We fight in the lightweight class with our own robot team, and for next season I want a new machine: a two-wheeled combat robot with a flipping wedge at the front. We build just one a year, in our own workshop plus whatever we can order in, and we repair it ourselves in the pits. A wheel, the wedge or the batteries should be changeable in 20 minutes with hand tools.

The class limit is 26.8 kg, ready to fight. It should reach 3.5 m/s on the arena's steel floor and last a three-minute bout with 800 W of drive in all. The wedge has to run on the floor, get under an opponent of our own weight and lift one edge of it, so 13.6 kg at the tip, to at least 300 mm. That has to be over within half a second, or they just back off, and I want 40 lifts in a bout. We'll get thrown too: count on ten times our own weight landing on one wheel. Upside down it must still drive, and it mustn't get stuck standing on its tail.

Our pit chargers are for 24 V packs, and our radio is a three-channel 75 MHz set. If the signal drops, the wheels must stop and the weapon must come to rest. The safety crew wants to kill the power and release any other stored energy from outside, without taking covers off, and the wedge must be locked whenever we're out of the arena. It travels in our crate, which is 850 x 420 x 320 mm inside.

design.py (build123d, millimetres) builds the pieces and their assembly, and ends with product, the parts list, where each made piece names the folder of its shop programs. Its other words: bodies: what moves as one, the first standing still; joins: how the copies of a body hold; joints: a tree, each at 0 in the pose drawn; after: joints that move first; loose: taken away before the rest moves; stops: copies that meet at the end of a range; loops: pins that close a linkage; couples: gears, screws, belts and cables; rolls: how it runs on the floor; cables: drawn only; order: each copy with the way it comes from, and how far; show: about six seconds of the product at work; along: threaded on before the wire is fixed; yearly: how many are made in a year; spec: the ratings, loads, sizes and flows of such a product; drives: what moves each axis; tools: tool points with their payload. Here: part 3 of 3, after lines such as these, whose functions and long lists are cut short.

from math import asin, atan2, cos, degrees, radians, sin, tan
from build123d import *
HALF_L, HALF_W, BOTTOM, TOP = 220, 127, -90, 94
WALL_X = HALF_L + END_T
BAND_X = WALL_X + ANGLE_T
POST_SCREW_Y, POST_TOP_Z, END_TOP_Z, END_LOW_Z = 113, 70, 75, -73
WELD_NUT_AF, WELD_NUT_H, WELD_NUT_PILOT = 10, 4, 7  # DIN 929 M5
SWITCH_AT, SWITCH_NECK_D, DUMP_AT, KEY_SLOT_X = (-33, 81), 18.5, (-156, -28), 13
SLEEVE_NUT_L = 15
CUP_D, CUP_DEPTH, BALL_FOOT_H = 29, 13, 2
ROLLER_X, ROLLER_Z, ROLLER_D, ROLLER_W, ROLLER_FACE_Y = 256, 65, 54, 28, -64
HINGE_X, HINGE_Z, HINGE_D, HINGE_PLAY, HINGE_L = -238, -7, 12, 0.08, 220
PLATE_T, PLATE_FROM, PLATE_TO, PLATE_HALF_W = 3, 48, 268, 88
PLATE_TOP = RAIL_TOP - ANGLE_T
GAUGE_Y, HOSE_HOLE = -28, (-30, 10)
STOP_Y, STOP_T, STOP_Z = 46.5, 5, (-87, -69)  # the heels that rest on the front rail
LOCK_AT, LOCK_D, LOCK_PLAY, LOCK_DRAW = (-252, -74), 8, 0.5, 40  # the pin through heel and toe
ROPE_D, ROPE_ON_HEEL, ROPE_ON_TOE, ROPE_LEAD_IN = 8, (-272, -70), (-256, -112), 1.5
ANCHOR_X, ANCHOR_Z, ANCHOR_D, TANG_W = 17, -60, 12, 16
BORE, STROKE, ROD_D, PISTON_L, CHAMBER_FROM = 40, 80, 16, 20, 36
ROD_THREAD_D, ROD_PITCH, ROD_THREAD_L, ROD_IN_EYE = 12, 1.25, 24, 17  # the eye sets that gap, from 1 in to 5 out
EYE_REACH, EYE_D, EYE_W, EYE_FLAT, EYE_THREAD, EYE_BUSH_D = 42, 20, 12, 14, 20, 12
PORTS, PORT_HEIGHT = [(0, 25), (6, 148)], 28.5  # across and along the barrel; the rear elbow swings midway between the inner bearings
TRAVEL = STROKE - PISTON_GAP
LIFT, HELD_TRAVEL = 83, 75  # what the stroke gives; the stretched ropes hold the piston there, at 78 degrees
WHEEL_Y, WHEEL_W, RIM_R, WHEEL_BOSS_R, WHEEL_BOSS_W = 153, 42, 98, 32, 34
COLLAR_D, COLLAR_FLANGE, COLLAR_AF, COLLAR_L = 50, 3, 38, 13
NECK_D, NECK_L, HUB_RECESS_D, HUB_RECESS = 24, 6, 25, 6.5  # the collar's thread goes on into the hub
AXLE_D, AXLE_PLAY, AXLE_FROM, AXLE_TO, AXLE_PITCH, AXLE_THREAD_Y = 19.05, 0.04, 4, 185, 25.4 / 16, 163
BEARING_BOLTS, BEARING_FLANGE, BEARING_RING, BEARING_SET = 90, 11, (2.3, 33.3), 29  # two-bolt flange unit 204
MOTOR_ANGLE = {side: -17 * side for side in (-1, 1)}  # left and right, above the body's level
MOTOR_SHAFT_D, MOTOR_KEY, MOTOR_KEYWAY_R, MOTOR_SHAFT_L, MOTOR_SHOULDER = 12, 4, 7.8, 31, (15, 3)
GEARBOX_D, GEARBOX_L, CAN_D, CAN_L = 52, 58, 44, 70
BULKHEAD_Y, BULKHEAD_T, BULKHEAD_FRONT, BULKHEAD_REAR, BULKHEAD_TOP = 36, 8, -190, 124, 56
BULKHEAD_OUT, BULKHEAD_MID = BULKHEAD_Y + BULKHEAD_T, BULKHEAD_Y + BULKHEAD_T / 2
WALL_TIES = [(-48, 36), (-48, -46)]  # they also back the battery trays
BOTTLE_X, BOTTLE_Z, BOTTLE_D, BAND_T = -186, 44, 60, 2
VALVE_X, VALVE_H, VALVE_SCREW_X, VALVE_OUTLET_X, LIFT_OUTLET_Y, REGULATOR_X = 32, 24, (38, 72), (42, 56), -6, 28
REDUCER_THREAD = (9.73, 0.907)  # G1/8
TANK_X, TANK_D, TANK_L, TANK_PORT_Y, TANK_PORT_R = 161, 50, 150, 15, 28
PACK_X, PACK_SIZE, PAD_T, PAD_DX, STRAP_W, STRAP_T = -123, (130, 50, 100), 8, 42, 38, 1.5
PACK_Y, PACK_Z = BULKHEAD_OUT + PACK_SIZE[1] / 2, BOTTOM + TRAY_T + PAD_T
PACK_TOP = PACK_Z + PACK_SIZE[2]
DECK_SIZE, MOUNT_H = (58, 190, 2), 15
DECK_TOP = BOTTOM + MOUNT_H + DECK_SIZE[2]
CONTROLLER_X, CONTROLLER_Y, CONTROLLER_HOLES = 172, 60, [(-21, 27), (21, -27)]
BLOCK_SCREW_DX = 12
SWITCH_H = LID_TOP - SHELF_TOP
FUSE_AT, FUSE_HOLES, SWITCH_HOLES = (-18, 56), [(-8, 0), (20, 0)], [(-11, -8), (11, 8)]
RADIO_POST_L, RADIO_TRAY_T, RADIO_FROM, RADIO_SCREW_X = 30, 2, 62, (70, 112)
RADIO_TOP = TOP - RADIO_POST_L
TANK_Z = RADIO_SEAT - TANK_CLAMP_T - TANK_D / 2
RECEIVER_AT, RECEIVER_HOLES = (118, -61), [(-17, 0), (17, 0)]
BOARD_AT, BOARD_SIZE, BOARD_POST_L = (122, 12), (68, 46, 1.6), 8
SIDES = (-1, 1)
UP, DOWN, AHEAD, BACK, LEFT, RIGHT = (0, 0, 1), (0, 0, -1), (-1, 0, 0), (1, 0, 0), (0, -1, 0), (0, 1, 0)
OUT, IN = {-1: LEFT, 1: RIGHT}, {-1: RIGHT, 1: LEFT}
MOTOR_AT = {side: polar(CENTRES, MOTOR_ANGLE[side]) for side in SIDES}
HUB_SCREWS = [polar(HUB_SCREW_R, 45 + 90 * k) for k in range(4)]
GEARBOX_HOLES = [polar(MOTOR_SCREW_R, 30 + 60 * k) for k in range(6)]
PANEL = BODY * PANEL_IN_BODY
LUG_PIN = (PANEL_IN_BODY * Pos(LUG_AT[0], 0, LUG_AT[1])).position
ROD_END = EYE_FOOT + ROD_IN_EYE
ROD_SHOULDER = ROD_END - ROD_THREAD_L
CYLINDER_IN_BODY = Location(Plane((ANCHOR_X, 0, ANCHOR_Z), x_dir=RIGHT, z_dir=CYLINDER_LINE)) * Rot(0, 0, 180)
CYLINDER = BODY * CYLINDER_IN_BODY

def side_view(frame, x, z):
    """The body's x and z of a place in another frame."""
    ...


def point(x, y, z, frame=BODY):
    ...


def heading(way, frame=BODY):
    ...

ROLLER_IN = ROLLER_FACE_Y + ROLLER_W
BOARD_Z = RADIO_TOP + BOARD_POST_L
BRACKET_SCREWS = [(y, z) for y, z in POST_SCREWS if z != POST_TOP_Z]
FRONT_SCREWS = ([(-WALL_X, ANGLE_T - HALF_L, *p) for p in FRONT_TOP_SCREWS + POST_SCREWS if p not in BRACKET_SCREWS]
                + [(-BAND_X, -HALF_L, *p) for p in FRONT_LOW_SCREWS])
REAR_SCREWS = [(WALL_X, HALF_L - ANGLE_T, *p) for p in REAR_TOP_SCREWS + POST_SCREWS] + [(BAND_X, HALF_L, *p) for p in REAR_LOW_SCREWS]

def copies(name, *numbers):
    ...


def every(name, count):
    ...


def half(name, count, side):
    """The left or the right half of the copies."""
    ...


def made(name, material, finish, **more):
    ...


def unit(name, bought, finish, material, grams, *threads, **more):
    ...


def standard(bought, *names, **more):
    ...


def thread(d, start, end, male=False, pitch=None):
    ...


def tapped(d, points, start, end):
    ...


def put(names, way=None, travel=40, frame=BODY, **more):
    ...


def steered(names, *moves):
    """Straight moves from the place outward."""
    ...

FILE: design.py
def nut_hosts(name, screws):
    """Each clinch nut of an end wall's screws, with the post, top rail or wall that it is pressed into."""
    for n, (x, _, y, z) in enumerate(screws, 1):
        end = "front" if x < 0 else "rear"
        post = f"{'Left' if x * y > 0 else 'Right'} post-{1 if x < 0 else 2}"
        yield f"{name}-{n}", post if abs(y) == POST_SCREW_Y else f"Top {end} rail-1" if z == END_TOP_Z else f"{end.capitalize()} wall-1"


def nuts_in(*hosts):
    return [nut for nut, host in CLINCH_NUTS if host in hosts]


def group(name, *steps):
    return {"group": name, "steps": list(steps)}


def hinge(name, on, moves, place, **more):
    return {"name": name, "type": "hinge", "on": on, "moves": moves, "at": place, "axis": [0, 1, 0], **more}


def lead(d, finish, corners, ends_on=None):
    """A cable along straight runs, with a bend of four diameters at each corner."""
    corners, through = [Vector(c) for c in corners], []
    runs = [(b - a).normalized() for a, b in zip(corners, corners[1:])]
    for k, (a, b) in enumerate(zip(corners, corners[1:])):
        before = 4 * d * tan(radians(runs[k - 1].get_angle(runs[k]) / 2)) if k else 0
        after = 4 * d * tan(radians(runs[k].get_angle(runs[k + 1]) / 2)) if k + 1 < len(runs) else 0
        length = (b - a).length
        spots = [before, length - after] if before + after < length - 1 else [length * before / (before + after)]
        through += [["frame", point(*(a + runs[k] * s)), heading(tuple(runs[k]))] for s in spots]
    if ends_on:
        through[-1][0] = ends_on
    return {"d": d, "finish": finish, "through": through}


STEEL, SHAFT, PLATE, SHEET, BRONZE = "mild steel S235", "steel C45", "aluminium 6061-T6", "aluminium 5052-H32", "phosphor bronze"
TUBE_STEEL, HARD_ALLOY, AXLE_STEEL = "structural steel S355", "aluminium 7075-T6", "steel 42CrMo4+QT"
DARK, SCALE, BLUED, BLACK, HEADS, BRIGHT = "#45434e paint", "#5f6070 paint", "#565a6e paint", "#29272e paint", "#77757f paint", "zinc steel"
RED_LEAD, BLACK_LEAD, HOSE, SIGNAL = "red silicone", "black silicone", "black plastic", "orange plastic"
GEARMOTOR = "brushed DC gear motor RS-775 24 V 400 W 18000 rpm, planetary gearbox 20:1, with suppression capacitors"
CYLINDER_NAME = "double-acting pneumatic cylinder 40 bore x 80 stroke, 16 bar, with cushions, rear eye and elbows"
FLANGE_UNIT = "sealed self-aligning two-bolt flange ball bearing 204-12, 3/4 in bore, aluminium housing with centring spigot"
WHEEL = "wheel 250 x 42 with ribbed polypropylene centre and grey rubber tread, bored and tapped"
BALL_UNIT = "ball transfer unit 25 mm with M8 stud"
SWITCH = "screw-operated master switch 100 A"
HAND = {-1: "left", 1: "right"}
SOCKET_X, SOCKET_TOP, TERMINAL_Z, BLOCK_TOP = PACK_X + 51, PACK_TOP + 10, DECK_TOP + 20, DECK_TOP + 22
CAN_TERMINAL_Y, PLUG_Z = GEARBOX_L + CAN_L + 3.5 - BULKHEAD_Y, BOARD_Z + 6
PORT_X, PORT_Z, UNLOCKED = TANK_X - TANK_PORT_R, ANCHOR_Z + PORT_HEIGHT, {"lock pin": LOCK_DRAW}
CLINCH_NUTS = [*[(nut, f"Side wall-{n}") for n, side in enumerate(SIDES, 1) for nut in half("Side nut", 14, side)],
               *nut_hosts("Front nut", FRONT_SCREWS), *nut_hosts("Rear nut", REAR_SCREWS), *nut_hosts("Bracket nut", [(-WALL_X, 0, *p) for p in BRACKET_SCREWS]),
               ("Roller bracket nut-1", "Top rear rail-1"), *[(nut, "Rear wall-1") for nut in ("Roller bracket nut-2", *every("Wear pad nut", 2))]]


def motor_leads(side):
    """The can of each side's motor ends on the other side, beside its controller."""
    y, end_y = -side * CAN_TERMINAL_Y, -side * (CONTROLLER_Y + 28)
    for way, finish in ((-1, RED_LEAD), (1, BLACK_LEAD)):
        (x0, z0), (x1, z1) = [side_view(Pos(MOTOR_AT[side][0], 0, MOTOR_AT[side][1]) * Rot(0, -MOTOR_ANGLE[side], 0), out, 11 * way) for out in (16, 26)]
        end_x, over = CONTROLLER_X + 8 * way, max(z1, TERMINAL_Z + 24 + 6 * way)
        yield lead(4, finish, [(x0, y, z0), (x1, y, z1), (end_x - 22, end_y, over), (end_x, end_y, over), (end_x, end_y, TERMINAL_Z)])


def limit_rope(side):
    """Knotted outside toe and heel; its slack hangs between the toes."""
    (x0, z0), (x1, z1) = ROPE_ON_TOE, ROPE_ON_HEEL
    return lead(ROPE_D, "black fabric", [(x0, side * BULKHEAD_OUT, z0), (x0, side * 14, z0), (x0 - 20, side * 10, z0 - 24), (x1 - 30, side * 12, z0 + 6),
                                         (x1, side * 24, z1), (x1, side * (STOP_Y + STOP_T), z1)], "panel")


def port(k, behind=0):
    return tuple((CYLINDER_IN_BODY * Pos(-PORTS[k][0], PORT_HEIGHT, PORTS[k][1] - 5 - behind)).position)


def bulkhead_steps(side):
    n, name = 1 if side < 0 else 2, HAND[side].capitalize()
    return group(f"{HAND[side]} bulkhead", put(f"{name} bulkhead-1"),
                 put([f"Bearing housing-{2 * n - 1}", f"Bearing ring-{2 * n - 1}"], IN[side]),
                 put(half("Inner bearing bolt", 4, side), OUT[side]), put(half("Bearing nut", 8, side)[:2], IN[side]))


def motor_steps(side):
    """With its sprocket on, down through the open top and forward into the slots."""
    n, name = 1 if side < 0 else 2, f"{HAND[side]} gearmotor"
    return [group(name, put([f"Gearmotor-{n}", f"Gearmotor shaft-{n}"]), put(f"Motor sprocket-{n}", OUT[side]), put(f"Shaft washer-{n}", OUT[side]), put(f"Shaft screw-{n}", OUT[side])),
            steered(f"@{name}", (BULKHEAD_REAR + 32 - MOTOR_AT[side][0], 0, 0), (0, side * 14, 0), (0, 0, 180)), put(half("Gearbox screw", 8, side), OUT[side], 100)]


def axle_steps(side):
    """The gearbox screws are tightened last, through the side wall, with the chain drawn taut."""
    n, (upper, lower), bolts = 1 if side < 0 else 2, half("Wall tie", 4, side), half("Tie bolt", 4, side)
    out_by_the_top = lambda z: [(0, 0, 71 - z), (0, -side * 30, 0), (0, 0, 60)]
    return [steered(lower, (22, 0, 0), *out_by_the_top(WALL_TIES[1][1])), put(bolts[1], OUT[side], 100),
            steered([f"Bearing housing-{2 * n}", f"Bearing ring-{2 * n}"], (0, -side * 4, 0), (4, 0, 0), (0, -side * 23, 0), (0, 0, 140)),
            put(half("Outer bearing bolt", 4, side), OUT[side]), steered(half("Bearing nut", 8, side)[2:], (0, -side * 25, 0), (0, 0, 120)),
            put(f"Axle sprocket-{n}", UP, 160), put(f"Half axle-{n}", OUT[side], 190),
            steered(f"Sprocket key-{n}", (0, -side * 23, 0), (0, 0, 100)), steered(f"Axle clip-{n}", (0, 0, -26), (28, 0, 0), (0, 0, 140)),
            put([*half("Bearing set screw", 4, side), f"Sprocket set screw-{n}"], UP, 100), put(f"Chain-{n}", in_place="threaded"),
            steered(upper, *out_by_the_top(WALL_TIES[0][1])), put(bolts[0], OUT[side], 100)]


def wheel_steps(side):
    n = 1 if side < 0 else 2
    return [group(f"{HAND[side]} wheel", put([f"Wheel centre-{n}", f"Tyre-{n}"]), put(f"Wheel hub-{n}", IN[side], 60), put(half("Hub screw", 8, side), IN[side])),
            put(f"Wheel key-{n}", UP), put(f"@{HAND[side]} wheel", OUT[side], 80), put(f"Hub collar-{n}", OUT[side])]


product = {
    "name": "Two-wheeled combat robot with a flipping wedge",
    "yearly": 1,
    "pieces": {
        **{k: v for name in ("Bottom side rail", "Bottom front rail", "Bottom rear rail", "Left post", "Right post", "Top left rail", "Top right rail",
                             "Top front rail", "Top rear rail", "Lug", "Stop heel") for k, v in made(name, STEEL, DARK).items()},
        **{k: v for name in ("Hinge bracket", "Left panel rail", "Right panel rail", "Hinge boss") for k, v in made(name, STEEL, SCALE).items()},
        **made("Cross tube", TUBE_STEEL, SCALE), **made("Toe", PLATE, DARK), **made("Roller bracket", PLATE, DARK), **made("Wear pad", "HDPE", "black plastic"),
        **made("Front wall", STEEL, "#504e5c paint"), **made("Rear wall", PLATE, DARK), **made("Side wall", PLATE, "#f0609a paint"),
        **made("Floor", PLATE, "aluminium"), **made("Front strip", PLATE, "#4a5064 paint"), **made("Name panel", "PC", "#4d3529 plastic"),
        **made("Main lid", PLATE, BLACK), **made("Ball post", STEEL, "#6a6878 paint"), **made("Nose skid", "HDPE", "white plastic"),
        **made("Roller sleeve", STEEL, BRIGHT), **made("Tail roller", "acetal (POM)", "white plastic"),
        **made("Hinge pin", SHAFT, "blackened steel"), **made("Hinge bush", BRONZE, "bronze"), **made("Panel plate", STEEL, BLUED),
        **made("Rod eye", STEEL, "blackened steel", threads=[thread(ROD_THREAD_D, (0, 0, -EYE_REACH), (0, 0, EYE_THREAD - EYE_REACH))]),
        **made("Eye bush", BRONZE, "bronze"), **made("Lug pin", SHAFT, "blackened steel"),
        **made("Anchor pin", SHAFT, "blackened steel"), **made("Anchor spacer", "acetal (POM)", "white plastic"),
        **made("Left bulkhead", PLATE, "aluminium"), **made("Right bulkhead", PLATE, "aluminium"), **made("Wall tie", PLATE, "aluminium"),
        **made("Half axle", AXLE_STEEL, "steel", threads=[thread(AXLE_D, (0, 0, AXLE_THREAD_Y), (0, 0, AXLE_TO), True, AXLE_PITCH)]),
        **made("Axle sprocket", HARD_ALLOY, "aluminium"), **made("Motor sprocket", SHAFT, "blackened steel"), **made("Wheel hub", HARD_ALLOY, "aluminium"),
        **made("Shaft washer", STEEL, "blackened steel"),
        **made("Hub collar", STEEL, "blackened steel", threads=[thread(AXLE_D, (0, 0, -NECK_L), (0, 0, COLLAR_L), pitch=AXLE_PITCH)]),
        **made("Bottle saddle", PLATE, "aluminium"), **made("Bottle cap", PLATE, "aluminium"), **made("Battery tray", SHEET, "aluminium"),
        **made("Battery pad", "rubber", "black rubber"), **made("Controller deck", PLATE, "aluminium"), **made("Switch shelf", PLATE, "aluminium"),
        **made("Ball bridge", PLATE, "aluminium"), **made("Battery buffer", "rubber", "black rubber"), **made("Radio tray", PLATE, "aluminium"), **made("Valve board", "FR4", "green"),

        **unit("Wheel centre", WHEEL, "#e4e7f2 plastic", "PP", 430, *tapped(6, HUB_SCREWS, -WHEEL_BOSS_W / 2, 22 - WHEEL_BOSS_W / 2)),
        **unit("Tyre", WHEEL, "#b9bac6 rubber", "rubber", 720),
        **unit("Ball cup", BALL_UNIT, "white plastic", "steel", 35, thread(8, (0, 0, -35), (0, 0, -CUP_DEPTH), True)),  # a nylon cup on a steel stud
        **unit("Ball", BALL_UNIT, "chrome", "steel", 64),
        **unit("Bearing housing", FLANGE_UNIT, "aluminium", "aluminium", 190),
        **unit("Bearing ring", FLANGE_UNIT, "steel", "steel", 85, thread(6, (14.5, 0, BEARING_SET), (AXLE_D / 2, 0, BEARING_SET))),
        **unit("Gearmotor", GEARMOTOR, "steel", "steel", 950, *tapped(5, GEARBOX_HOLES, 0, -11)),
        **unit("Gearmotor shaft", GEARMOTOR, "steel", "steel", 60, thread(5, (0, 0, MOTOR_SHAFT_L), (0, 0, MOTOR_SHAFT_L - 12.5))),
        **unit("Chain", "roller chain ANSI 35, 9.525 pitch, 42 links with connecting link", "blackened steel", "steel", 130),
        **unit("Cylinder barrel", CYLINDER_NAME, "aluminium", "aluminium", 430),
        **unit("Piston rod", CYLINDER_NAME, "chrome", "steel", 270, thread(ROD_THREAD_D, (0, 0, ROD_SHOULDER), (0, 0, ROD_END), True)),
        **unit("Gas bottle", "CO2 bottle 0.3 l with anti-siphon tube, shut-off valve and burst disc, filled", "aluminium", "aluminium", 720,
               thread(16, (0, 0, REGULATOR_X - BOTTLE_X), (0, 0, REGULATOR_X - BOTTLE_X - 10), pitch=1.5)),
        **unit("Bottle band", "self-adhesive rubber band 60 x 16 x 2", "black rubber", "rubber", 7),
        **unit("Regulator", "CO2 regulator 10 bar with 11 bar relief valve and push-in fittings", "brass", "brass", 170, thread(16, (0, 0, 0), (0, 0, -9), True, 1.5)),
        **unit("Buffer tank", "aluminium gas reservoir 0.22 l, 16 bar, with push-in elbows", "aluminium", "aluminium", 170),
        **unit("Tank clamp", "rubber-lined pipe clip DIN 3016, 50 x 15", BRIGHT, "steel", 22),

        **unit("Solenoid valve", "5/2 solenoid valve 24 V 4 W, 12 bar, spring return, with push-in fittings and silencers", "aluminium", "aluminium", 150,
               *tapped(4, [(x - VALVE_X, 0) for x in VALVE_SCREW_X], 0, 9),
               thread(REDUCER_THREAD[0], *[(VALVE_OUTLET_X[1] - VALVE_X, PORTS[1][0], z) for z in (VALVE_H, VALVE_H - 9)], pitch=REDUCER_THREAD[1])),
        **unit("Return reducer", "screw-in pressure reducer G1/8, 12 bar to 2 bar, with free reverse flow", "nickel", "brass", 25,
               thread(REDUCER_THREAD[0], (0, 0, 0), (0, 0, -6.5), True, REDUCER_THREAD[1])),
        **unit("Lock pin", "ball lock pin 8 x 16", "red paint", "stainless steel 304", 25),
        **unit("Dump valve", "panel-mount dump valve M8, worked by a hex key", "nickel", "brass", 28, thread(8, (0, 0, 0), (0, 0, 9), True)),
        **unit("Gauge", "miniature pressure gauge 16 bar on an elbow block", "chrome", "brass", 30, thread(6, (0, 0, 0), (-9, 0, 0))),
        **unit("Grommet", "rubber grommet 4 x 8 x 2", "black rubber", "rubber", 1),
        **unit("Battery", "NiCd battery pack 24 V 3 Ah with keyed socket", "#2c56a8 plastic", "PVC", 1600),
        **unit("Battery strap", "hook-and-loop cinch strap 38 mm", "black fabric", "fabric", 15),
        **unit("Speed controller", "H-bridge speed controller 24 V 60 A with fan, brake, current limit, adjustable forward ramp and failsafe", "black plastic", "ABS", 115, *tapped(4, CONTROLLER_HOLES, 0, 10)),
        **unit("Rubber mount", "anti-vibration mount 15 x 15, M4 male and female", "black rubber", "steel", 6,
               thread(4, (0, 0, 0), (0, 0, 6)), thread(4, (0, 0, MOUNT_H), (0, 0, MOUNT_H + 10), True)),
        **unit("Distribution block", "two-pole power distribution block 150 A with two 25 A self-resetting breakers and a 2 A fused outlet", "black plastic", "PA6-GF30", 90,
               *tapped(4, [(side * BLOCK_SCREW_DX, 0) for side in SIDES], 0, 9)),
        **unit("Master switch", SWITCH, "black plastic", "acetal (POM)", 65, *tapped(4, SWITCH_HOLES, 0, 11), thread(10, (0, 0, SWITCH_H), (0, 0, SWITCH_H - 22))),
        **unit("Switch screw", SWITCH, BRIGHT, "steel", 22, thread(10, (0, 0, 0), (0, 0, -20), True)),
        **unit("Fuse holder", "two-way blade fuse holder with common outlet and two 40 A fuses", "red plastic", "PA6-GF30", 45, *tapped(4, FUSE_HOLES, 0, 11)),
        **unit("Receiver", "three-channel radio receiver 75 MHz 5 V with failsafe and wire aerial", "black plastic", "ABS", 25, *tapped(3, RECEIVER_HOLES, 0, 8)),
        **unit("Radio post", "hexagon standoff M4 x 30, tapped through", "aluminium", "aluminium", 3, thread(4, (0, 0, 0), (0, 0, RADIO_POST_L))),
        **unit("Sleeve nut", "hexagon standoff M4 x 15, steel, tapped through", "blackened steel", "steel", 3.5, thread(4, (0, 0, 0), (0, 0, SLEEVE_NUT_L))),
        **unit("Board post", "hexagon standoff M3 x 8, tapped through", "brass", "brass", 1, thread(3, (0, 0, 0), (0, 0, BOARD_POST_L))),
        **unit("Sprocket key", "parallel key 3/16 in x 17", "steel", "steel", 3), **unit("Wheel key", "parallel key 3/16 in x 24", "steel", "steel", 4),
        **unit("Axle clip", "E-clip DIN 6799 15", "blackened steel", "spring steel", 4),
        **{k: v for name in ("Floor nut", "Skid nut", "Top rail nut")
           for k, v in unit(name, "hexagon weld nut DIN 929 M5", DARK, "steel", 2, thread(5, (0, 0, 0), (0, 0, WELD_NUT_H))).items()},
        **unit("Hitch clip", "R-clip DIN 11024, 2 mm spring wire, for a 12 mm pin", BRIGHT, "spring steel", 1.5, flexible=True),

        **standard("ISO7380 M6x10", "Front screw", "Rear screw", finish=HEADS, material="steel"), **standard("ISO7380 M6x12", "Side screw", finish=HEADS, material="steel"),
        **standard("ISO7380 M6x16", "Bracket screw", finish=HEADS, material="steel"),
        **standard("CLINCH M6", "Side nut", "Front nut", "Rear nut", "Bracket nut"), **standard("CLINCH M5", "Roller bracket nut"), **standard("CLINCH M4", "Wear pad nut"),
        **standard("ISO7380 M6x12", "Gauge screw"), **standard("ISO7380 M6x20", "Hub screw"), **standard("ISO4762 M6x90", "Tie bolt"),
        **standard("ISO7380 M5x12", "Floor screw", "Lid screw", "Roller bracket screw", "Shaft screw", "Tank screw", finish="blackened steel"),
        **standard("ISO7380 M5x16", "Tip bolt", finish="blackened steel"), **standard("ISO7380 M5x20", "Panel bolt", finish=BRIGHT), **standard("ISO4035 M12x1.25", "Rod lock nut"),
        **standard("ISO4032 M5", "Panel nut", finish=BRIGHT), **standard("ISO7040 M5", "Tip nut", "Tank nut", finish="blackened steel"),
        **standard("ISO10642 M5x20", "Skid screw"), **standard("ISO10642 M5x16", "Saddle screw"),
        **standard("ISO10642 M4x20", "Wear pad screw"), **standard("ISO10642 M4x8", "Mount screw"),
        **standard("ISO4762 M5x16", "Gearbox screw"), **standard("ISO4762 M4x25", "Cap screw"), **standard("ISO4762 M4x35", "Bridge screw"),
        **standard("ISO4762 M4x40", "Front toe screw"), **standard("ISO4762 M4x20", "Rear toe screw"),
        **standard("ISO7380 M4x12", "Strip stud", "Lid stud", "Bulkhead screw", "Switch mounting screw"),
        **standard("ISO7380 M4x10", "Valve screw", "Block screw", "Shelf screw", "Radio screw", "Radio tray screw", "Tray screw"),
        **standard("ISO10511 M4", "Lid nut", "Tray nut"),
        **standard("ISO7380 M3x8", "Receiver screw"), **standard("ISO7380 M3x6", "Board screw"), **standard("ISO7380 M3x5", "Board post screw"),
        **standard("ISO7380 M8x40", "Roller bolt"), **standard("ISO7040 M8", "Roller nut"), **standard("ISO4032 M8", "Dump valve nut", finish=BRIGHT),
        **standard("ISO4017 M10x35", "Inner bearing bolt"), **standard("ISO4017 M10x30", "Outer bearing bolt"), **standard("ISO7040 M10", "Bearing nut"),
        **standard("ISO4026 M6x6", "Bearing set screw"), **standard("ISO4026 M5x8", "Sprocket set screw"),
        **standard("ISO7089 M12", "Hinge washer"), **standard("DIN6799 8", "Lug clip"), **standard("DIN6799 9", "Anchor clip"),
    },
    "bodies": {
        "frame": ["Floor-1"],
        **{f"{HAND[side]} wheel": [copy for name, count in (("Half axle", 2), ("Axle sprocket", 2), ("Axle clip", 2), ("Sprocket key", 2), ("Sprocket set screw", 2), ("Wheel key", 2),
                                                            ("Wheel hub", 2), ("Wheel centre", 2), ("Tyre", 2), ("Hub screw", 8), ("Hub collar", 2),
                                                            ("Bearing ring", 4), ("Bearing set screw", 4)) for copy in half(name, count, side)] for side in SIDES},
        **{f"{HAND[side]} motor": [copy for name in ("Gearmotor shaft", "Motor sprocket", "Shaft washer", "Shaft screw") for copy in half(name, 2, side)] for side in SIDES},
        "panel": ["Left panel rail-1", "Right panel rail-1", "Cross tube-1", "Panel plate-1", "Lug pin-1", "Lug clip-1", *every("Hinge boss", 2), *every("Hinge bush", 2),
                  *every("Lug", 2), *every("Stop heel", 2), *every("Panel bolt", 4), *every("Panel nut", 4), *every("Tip bolt", 2), *every("Tip nut", 2)],
        "barrel": ["Cylinder barrel-1"],
        "rod": ["Piston rod-1", "Rod lock nut-1", "Rod eye-1", "Eye bush-1"],
        "roller": ["Tail roller-1"],
        "lock pin": ["Lock pin-1"],
    },
    # Screws in tapped metal and clinch nuts, set screws, hub collars and the panel's plain nuts also get medium thread lock, which isn't listed
    "joins": [
        # MIG welds
        *[[side, end, "weld"] for side in every("Bottom side rail", 2) for end in ("Bottom front rail-1", "Bottom rear rail-1")],
        *[[post, rail, "weld"] for post, n, top in (("Left post-1", 1, "left"), ("Right post-1", 2, "right"), ("Left post-2", 2, "right"), ("Right post-2", 1, "left"))
          for rail in (f"Bottom side rail-{n}", f"Top {top} rail-1")],
        *[[side, end, "weld"] for side in ("Top left rail-1", "Top right rail-1") for end in ("Top front rail-1", "Top rear rail-1")],
        *[[rail, piece, "weld"] for rail, boss in (("Right panel rail-1", "Hinge boss-1"), ("Left panel rail-1", "Hinge boss-2")) for piece in (boss, "Cross tube-1")],
        *[[nut, f"Bottom side rail-{n}", "weld"] for n, side in enumerate(SIDES, 1) for nut in half("Floor nut", 8, side)],
        *[[nut, "Bottom front rail-1", "weld"] for nut in every("Skid nut", 4)],
        *[[f"Top rail nut-{n}", f"Top {HAND[side]} rail-1", "weld"] for n, side in enumerate(SIDES, 1)],
        *[[piece, "Cross tube-1", "weld"] for piece in every("Lug", 2) + every("Stop heel", 2)],
        *[[nut, host, "press"] for nut, host in CLINCH_NUTS],
        *[[f"Hinge bush-{n}", f"Hinge boss-{n}", "press"] for n in (1, 2)], ["Eye bush-1", "Rod eye-1", "press"],
        *[[f"Battery strap-{n}", f"Battery-{n}", "tie"] for n in (1, 2)], ["Grommet-1", "Front wall-1", "snap"],
        *[[f"Battery pad-{n}", f"Battery tray-{(n + 1) // 2}", "glue"] for n in (1, 2, 3, 4)], *[[buffer, "Front wall-1", "glue"] for buffer in every("Battery buffer", 2)],
        *[[f"Hitch clip-{n}", "Hinge pin-1", "clamp"] for n in (1, 2)],  # one leg goes through the pin and the other springs over it
        *[[f"Axle clip-{n}", f"Half axle-{n}", "snap"] for n in (1, 2)],
        *[join for band, cap in zip(every("Bottle band", 2), ("Ball bridge-1", "Bottle cap-1")) for join in ([band, "Gas bottle-1", "glue"], [cap, band, "clamp"])],
        *[[clip, "Buffer tank-1", "clamp"] for clip in every("Tank clamp", 2)],
    ],
    "joints": [
        *[hinge(f"{HAND[side]} wheel", "frame", f"{HAND[side]} wheel", point(0, side * WHEEL_Y, 0)) for side in SIDES],
        *[hinge(f"{HAND[side]} motor", "frame", f"{HAND[side]} motor", point(MOTOR_AT[side][0], side * BULKHEAD_Y, MOTOR_AT[side][1])) for side in SIDES],
        {"name": "lock pin", "type": "slide", "on": "frame", "moves": "lock pin", "at": point(LOCK_AT[0], -STOP_Y, LOCK_AT[1]), "axis": [0, -1, 0],
         "range": [0, LOCK_DRAW], "loose": True},  # it is taken out in the arena
        hinge("panel", "frame", "panel", point(HINGE_X, 0, HINGE_Z), range=[0, LIFT], after=UNLOCKED),
        hinge("cylinder swing", "frame", "barrel", point(ANCHOR_X, 0, ANCHOR_Z), range=[-3, 3], after=UNLOCKED),
        {"name": "piston", "type": "slide", "on": "barrel", "moves": "rod", "at": point(0, 0, CHAMBER_FROM, CYLINDER), "axis": heading(UP, CYLINDER),
         "range": [0, TRAVEL], "after": UNLOCKED},
        # Free. A robot that is stood on its tail leans on it, past its balance, and falls back on its wheels; upside down, the tail slides on the two sleeve nuts
        hinge("tail roller", "frame", "roller", point(ROLLER_X, ROLLER_IN, ROLLER_Z)),
    ],
    "loops": [{"between": ["rod", "panel"], "at": point(*LUG_PIN), "axis": [0, 1, 0]}],
    "stops": [*[{"joint": joint, "at": 0, "between": ["Stop heel-1", "Bottom front rail-1"]} for joint in ("panel", "piston")],
              {"joint": "piston", "at": TRAVEL, "between": ["Piston rod-1", "Cylinder barrel-1"]}],
    "couples": [{"follows": f"{HAND[side]} motor", "drive": f"{HAND[side]} wheel", "between": [f"Motor sprocket-{n}", f"Axle sprocket-{n}"], "belt": f"Chain-{n}"}
                for n, side in enumerate(SIDES, 1)],  # 30 and 10 teeth
    "drives": [
        # 60:1 at 71 %: 8 N m (16 A) for a bout, 12 (23 A) when the tyre slips, 24 at the controller's limit of 46 A; the speed is that without load
        *[{"joint": f"{HAND[side]} wheel", "by": [f"Gearmotor-{n}", f"Gearmotor shaft-{n}"], "rated": 8, "peak": 24, "speed": 1800} for n, side in enumerate(SIDES, 1)],
        # Bore times pressure. Less a tenth for the seals, the hinge gets 58 N m at rest, 67 in mid-stroke and 48 at the ropes; the payload asks 38 at most.
        # The speed is that without load; under the edge of a 27 kg opponent the stroke takes 0.27 s
        {"joint": "piston", "by": ["Cylinder barrel-1", "Piston rod-1"], "rated": 1250, "peak": 1250, "speed": 850},
    ],
    "tools": [{"on": "Panel plate-1", "at": point(PLATE_TO - 5, 0, PLATE_TOP, PANEL), "payload_kg": 13.6}],  # one edge of an equal opponent
    "rolls": {"along": [-1, 0, 0], "wheels": [["left wheel", "Tyre-1"], ["right wheel", "Tyre-2"]]},
    # 24 V rail: two 3 Ah packs in parallel, a 40 A fuse for each, 100 A master switch (it cuts drives, weapon and radio), distribution block.
    #   The leads are 12 gauge, and 10 gauge from the fuses to the block.
    #   Each gearmotor hangs on its own 60 A controller, which limits it to 46 A, takes 1.5 s to bring it to full speed forward, brakes it and feeds its own fan.
    #   Each controller has its own 25 A breaker in the block, which a jammed drive trips in a few seconds.
    #   The valve board takes 0.2 A from the block's 2 A outlet by a two-core lead, and switches the valve's coil (0.17 A) by another.
    # 5 V rail: the valve board's regulator, 0.5 A; a three-core lead feeds the receiver and brings the weapon channel back.
    #   Two more three-core leads take the drive channels to the controllers. There are no encoders; without a signal the wheels stop and the panel comes down.
    #   The board's chip switches the coil on long pulses, once it has seen short ones; its watchdog drops the coil when they stop.
    # Gas, 10 bar in nylon hose: bottle, shut-off, regulator with relief valve, buffer tank, solenoid valve, cylinder; branches feed the dump valve and the gauge.
    #   With its coil off the valve feeds the rod side at 2 bar, which holds the heels on the rail, and closes the panel with 50 N at the tip. A filling gives about 65 flips.
    #   Two nylon ropes, 147 between their knots, come taut at 76 degrees and brake the panel's swing; the piston's cushion takes what is left.
    "cables": [
        lead(4, RED_LEAD, [(SOCKET_X, 4 - PACK_Y, SOCKET_TOP), (SOCKET_X, 4 - PACK_Y, 80), (SOCKET_X, 52, 80), (FUSE_AT[0] - 30, 52, 80)]),
        lead(4, RED_LEAD, [(SOCKET_X, 63, SOCKET_TOP), (SOCKET_X, 63, 68), (FUSE_AT[0] - 30, 61, 68)]),
        lead(5, RED_LEAD, [(FUSE_AT[0] + 30, 52, 68), (32, 52, 68), (32, 88, 68), (SWITCH_AT[0] + 17, 88, 68)]),
        lead(5, RED_LEAD, [(SWITCH_AT[0] + 17, 81, 84), (40, 81, 84), (90, 58, 84), (130, 58, 84), (130, 58, 0), (155, 0, -14), (155, 0, BLOCK_TOP)]),
        *[lead(4, BLACK_LEAD, [(SOCKET_X, side * (PACK_Y + 8), PACK_TOP + 5), (SOCKET_X, side * 106, PACK_TOP + 5), (SOCKET_X, side * 106, -66), (140, side * 106, -66),
                               (140, side * 7, -66), (CONTROLLER_X - 21, side * 7, -66)]) for side in SIDES],
        *[lead(4, finish, [(CONTROLLER_X + dx, side * 3, BLOCK_TOP), (CONTROLLER_X + dx, side * 3, BLOCK_TOP + 18), (CONTROLLER_X + dx, side * (CONTROLLER_Y - 28), BLOCK_TOP + 18),
                           (CONTROLLER_X + dx, side * (CONTROLLER_Y - 28), TERMINAL_Z)]) for side in SIDES for dx, finish in ((-8, RED_LEAD), (8, BLACK_LEAD))],
        *[cable for side in SIDES for cable in motor_leads(side)],
        lead(3, RED_LEAD, [(CONTROLLER_X + 17, 0, BLOCK_TOP), (CONTROLLER_X + 17, 0, -20), (195, 12, 10), (195, 12, PLUG_Z), (BOARD_AT[0] + 29, 12, PLUG_Z)]),
        lead(3, BLACK_LEAD, [(BOARD_AT[0] - 29, 18, PLUG_Z), (58, 18, PLUG_Z), (58, 18, -62), (VALVE_X + 40, 22, -62), (VALVE_X + 59, 6, -62), (VALVE_X + 59, 6, BOTTOM + 20)]),
        lead(2, SIGNAL, [(BOARD_AT[0], -7, PLUG_Z + 4), (BOARD_AT[0], -7, 91), (BOARD_AT[0], RECEIVER_AT[1] + 7.5, 91), (BOARD_AT[0], RECEIVER_AT[1] + 7.5, RADIO_TOP + 18)]),
        *[lead(2, SIGNAL, [(RECEIVER_AT[0] + 27, RECEIVER_AT[1] + 8 * side, 72), (201, RECEIVER_AT[1] + 8 * side, 72), (201, RECEIVER_AT[1] + 8 * side, 40),
                           (CONTROLLER_X + 24.5, side * CONTROLLER_Y, -10), (CONTROLLER_X + 24.5, side * CONTROLLER_Y, DECK_TOP + 22)]) for side in SIDES],
        lead(1.2, SIGNAL, [(RECEIVER_AT[0] - 23, RECEIVER_AT[1], 72), (75, RECEIVER_AT[1], 72), (60, -92, 89), (-125, -92, 89), (-125, 92, 89), (-60, 92, 89)]),
        lead(6, HOSE, [(REGULATOR_X + 10, 0, BOTTLE_Z - 20), (REGULATOR_X + 10, 0, -12), (60, -20, -34), (60, -24, -70), (PORT_X, -TANK_PORT_Y, -70), (PORT_X, -TANK_PORT_Y, TANK_Z - 8)]),
        lead(6, HOSE, [(PORT_X, TANK_PORT_Y, TANK_Z - 8), (PORT_X, TANK_PORT_Y, -40), (PORT_X, 21, BOTTOM + 12), (VALVE_X + 32, 21, BOTTOM + 12)]),
        lead(6, HOSE, [(VALVE_OUTLET_X[0], LIFT_OUTLET_Y, BOTTOM + VALVE_H + 6), (VALVE_OUTLET_X[0], LIFT_OUTLET_Y, PORT_Z), port(0, 8), port(0)], "barrel"),
        lead(6, HOSE, [(VALVE_OUTLET_X[1] - 12, PORTS[1][0], PORT_Z), (VALVE_OUTLET_X[1] - 36, PORTS[1][0], PORT_Z), (-55, 28, PORT_Z), port(1, 20), port(1)], "barrel"),  # bowed, for the swing
        # With a loop that lets the strip be laid aside
        lead(4, HOSE, [(REGULATOR_X + 10, 0, BOTTLE_Z + 17), (REGULATOR_X + 10, 0, 84), (14, -30, 84), (-20, -84, 80), (-96, -84, 40), (-140, -80, 40), (-124, -50, 70),
                       (-116, DUMP_AT[1], 86), (DUMP_AT[0] + 10, DUMP_AT[1], 86)]),
        lead(4, HOSE, [(VALVE_X, -21, BOTTOM + 6), (12, -21, BOTTOM + 6), (-10, GAUGE_Y, BOTTOM + 6), (-199, GAUGE_Y, BOTTOM + 6), (-199, *HOSE_HOLE), (-232, *HOSE_HOLE),
                       (-262, -14, 12), (-264, GAUGE_Y + 6, -30), (-258, GAUGE_Y + 4, END_LOW_Z), (-BAND_X - 13, GAUGE_Y + 4, END_LOW_Z)]),
        *[limit_rope(side) for side in SIDES],
    ],
    "order": [
        put("Bottom side rail-1"), put("Bottom front rail-1", AHEAD), put("Bottom rear rail-1", BACK), put("Bottom side rail-2", RIGHT),
        put([*every("Floor nut", 8), *every("Skid nut", 4)], UP),
        put([*every("Left post", 2), *every("Right post", 2)], UP), put(["Top left rail-1", "Top right rail-1"], UP), put(["Top front rail-1", "Top rear rail-1"], UP),
        *[steered(f"Top rail nut-{n}", (0, 0, -10), (0, -side * 30, 0), (0, 0, 40)) for n, side in enumerate(SIDES, 1)], put([*every("Strip stud", 2), *every("Lid stud", 2)], DOWN),
        *[steered(nuts_in(*hosts), (-end * 30, 0, 0), (0, -side * 30, 0), (0, 0, -200))
          for end, side, hosts in ((-1, -1, ["Left post-1"]), (-1, 1, ["Right post-1"]), (1, -1, ["Right post-2"]), (1, 1, ["Left post-2"]),
                                   (-1, 0, ["Top front rail-1"]), (1, 0, ["Top rear rail-1"]))],
        *[step for n, side in enumerate(SIDES, 1) for step in (group(f"{HAND[side]} wall", put(f"Side wall-{n}"), put(nuts_in(f"Side wall-{n}"), IN[side])),
                                                               steered(f"@{HAND[side]} wall", (0, -side * 35, 0), (0, 0, -200)), put(half("Side screw", 14, side), OUT[side]))],
        group("front wall", put("Front wall-1"), put([*nuts_in("Front wall-1"), *every("Battery buffer", 2)], BACK), put("Grommet-1", AHEAD)),
        steered("@front wall", (0, 0, 28), (-50, 0, 0)), put(every("Front screw", 10), AHEAD),
        put(every("Hinge bracket", 2), AHEAD), put(every("Bracket screw", 4), AHEAD), put("Gauge-1", AHEAD), steered("Gauge screw-1", (30, 0, 0), (0, 0, -60)),
        group("rear wall", put("Rear wall-1"), put([nut for nut in nuts_in("Rear wall-1") if "Roller" not in nut], AHEAD)),
        steered("@rear wall", (0, 0, 28), (30, 0, 0)), put(every("Rear screw", len(REAR_SCREWS)), BACK), steered("Roller bracket nut-2", (-30, 0, 0), (0, 0, -200)),
        put(["Roller bracket-1", "Wear pad-2"], BACK), put([*every("Roller bracket screw", 2), *copies("Wear pad screw", 3, 4)], BACK),
        bulkhead_steps(-1), bulkhead_steps(1),
        group("rod eye", put("Rod eye-1"), put("Eye bush-1", RIGHT)),
        group("deck", put("Controller deck-1"), put(every("Speed controller", 2), UP), put(every("Rubber mount", 4), DOWN),
              put("Distribution block-1", UP), put(every("Block screw", 2), DOWN)),
        group("core", put("@left bulkhead"), put(every("Bottle saddle", 2), RIGHT), put(half("Saddle screw", 8, -1), LEFT), put("Anchor pin-1", LEFT, 110),
              put("Anchor spacer-1", RIGHT, 100), put(["Cylinder barrel-1", "Piston rod-1"], RIGHT, 100), put("Anchor spacer-2", RIGHT, 100),
              put("@right bulkhead", RIGHT, 150), put(half("Saddle screw", 8, 1), RIGHT), put(every("Anchor clip", 2), BACK, 20),
              put("Rod lock nut-1", UP, 40, CYLINDER)),
        group("floor", put("Floor-1"), put([*every("Battery tray", 2), "Solenoid valve-1"], UP), put("Return reducer-1", UP), put([*every("Tray screw", 4), *every("Valve screw", 2)], DOWN),
              put(every("Tray nut", 4), UP), put(every("Battery pad", 4), UP), put("@core", UP, 160), put(every("Bulkhead screw", 4), DOWN)),
        put("@floor", DOWN, 200), put(every("Floor screw", 8), DOWN), put("Nose skid-1", DOWN), put(every("Skid screw", 4), DOWN),
        put(every("Toe", 2), DOWN), put([*every("Front toe screw", 2), *every("Rear toe screw", 2)], DOWN, 50),
        put("Wear pad-1", DOWN, frame=Pos()), put(copies("Wear pad screw", 1, 2), DOWN, frame=Pos()),
        *motor_steps(1), *motor_steps(-1), steered("@deck", (0, 0, 10), (-13, 0, 0), (0, 0, 200)), put(every("Mount screw", 4), DOWN),
        *axle_steps(-1), *axle_steps(1),
        put("Tail roller-1", LEFT), put("Roller sleeve-1", LEFT), put("Roller bolt-1", LEFT, 50), put("Roller nut-1", RIGHT),
        group("panel", put("Cross tube-1"), put([*every("Lug", 2), *every("Stop heel", 2)], DOWN, frame=PANEL), put("Left panel rail-1", LEFT), put("Right panel rail-1", RIGHT),
              put(every("Hinge boss", 2), DOWN, frame=PANEL), put("Hinge bush-1", RIGHT), put("Hinge bush-2", LEFT), put("Panel plate-1", BACK, 240, PANEL),
              put([*every("Panel bolt", 4), *every("Tip bolt", 2)], DOWN, frame=PANEL), put([*every("Panel nut", 4), *every("Tip nut", 2)], UP, frame=PANEL),
              put("@rod eye", BACK, 60), put("Lug pin-1", RIGHT), put("Lug clip-1", DOWN)),
        put("@panel", UP, 110, CYLINDER),  # the piston rod is turned into the eye by its flats
        put("Hinge pin-1", LEFT, 240), put("Hinge washer-1", LEFT), put("Hinge washer-2", RIGHT), put(every("Hitch clip", 2), UP, 70), put("Lock pin-1", LEFT, LOCK_DRAW),
        group("bottle", put("Gas bottle-1"), put(every("Bottle band", 2), in_place="wound"), put("Regulator-1", BACK)),
        put("@bottle", UP, 100), put(["Ball bridge-1", "Bottle cap-1"], UP, 60), put([*every("Bridge screw", 2), *every("Cap screw", 2)], UP),
        put("Ball post-1", UP), put(["Ball cup-1", "Ball-1"], UP),
        group("shelf", put("Switch shelf-1"), put(["Master switch-1", "Switch screw-1"], UP), put("Fuse holder-1", UP), put(every("Switch mounting screw", 4), DOWN)),
        put("@shelf", UP, 50), put(every("Shelf screw", 2), UP),
        put(every("Battery", 2), UP, 190), put(every("Battery strap", 2), in_place="tied"),
        *wheel_steps(-1), *wheel_steps(1),
        group("tank", put("Buffer tank-1"), put("Tank clamp-1", LEFT, 60), put("Tank clamp-2", RIGHT, 60)),
        group("radio", put("Radio tray-1"), put([*every("Radio post", 4), *every("Board post", 4), "Receiver-1"], UP),
              put([*copies("Radio screw", 1, 2, 3, 4), *every("Board post screw", 4), *every("Receiver screw", 2)], DOWN),
              put("@tank", DOWN), put(every("Tank nut", 2), AHEAD, 100), put(every("Tank screw", 2), UP), put("Valve board-1", UP), put(every("Board screw", 4), UP)),
        put("@radio", UP, 100), put(every("Radio tray screw", 4), UP),
        group("strip", put("Front strip-1"), put("Dump valve-1", DOWN), put("Dump valve nut-1", UP)),
        put("Name panel-1", UP), put("@strip", UP, 70), put("Main lid-1", UP),
        put([*every("Lid nut", 2), *every("Sleeve nut", 2), *every("Lid screw", 2), *copies("Radio screw", 5, 6, 7, 8)], UP),
    ],
    "show": [
        {"move": UNLOCKED, "seconds": 0.6}, {"move": {"roll": 450}, "seconds": 1.4}, {"move": {"piston": HELD_TRAVEL}, "seconds": 0.3}, {"move": {"roll": 600}, "seconds": 1},
        {"move": {"piston": 0}, "seconds": 0.8}, {"move": {"roll": 0}, "seconds": 1.4}, {"move": {"piston": HELD_TRAVEL}, "seconds": 0.3}, {"move": {"piston": 0}, "seconds": 0.6},
    ],
    "spec": {
        "grams": 26500,  # an estimate: just under the lightweight limit of 26.8 kg
        "volts": 24, "watts": 800, "run_hours": 0.05,  # both motors, for a bout of three minutes
        "work": [{"drive": "piston", "by": "fluid", "out": "panel", "travel": LIFT, "newtons": 36000, "rated": 1250}],
    },
}
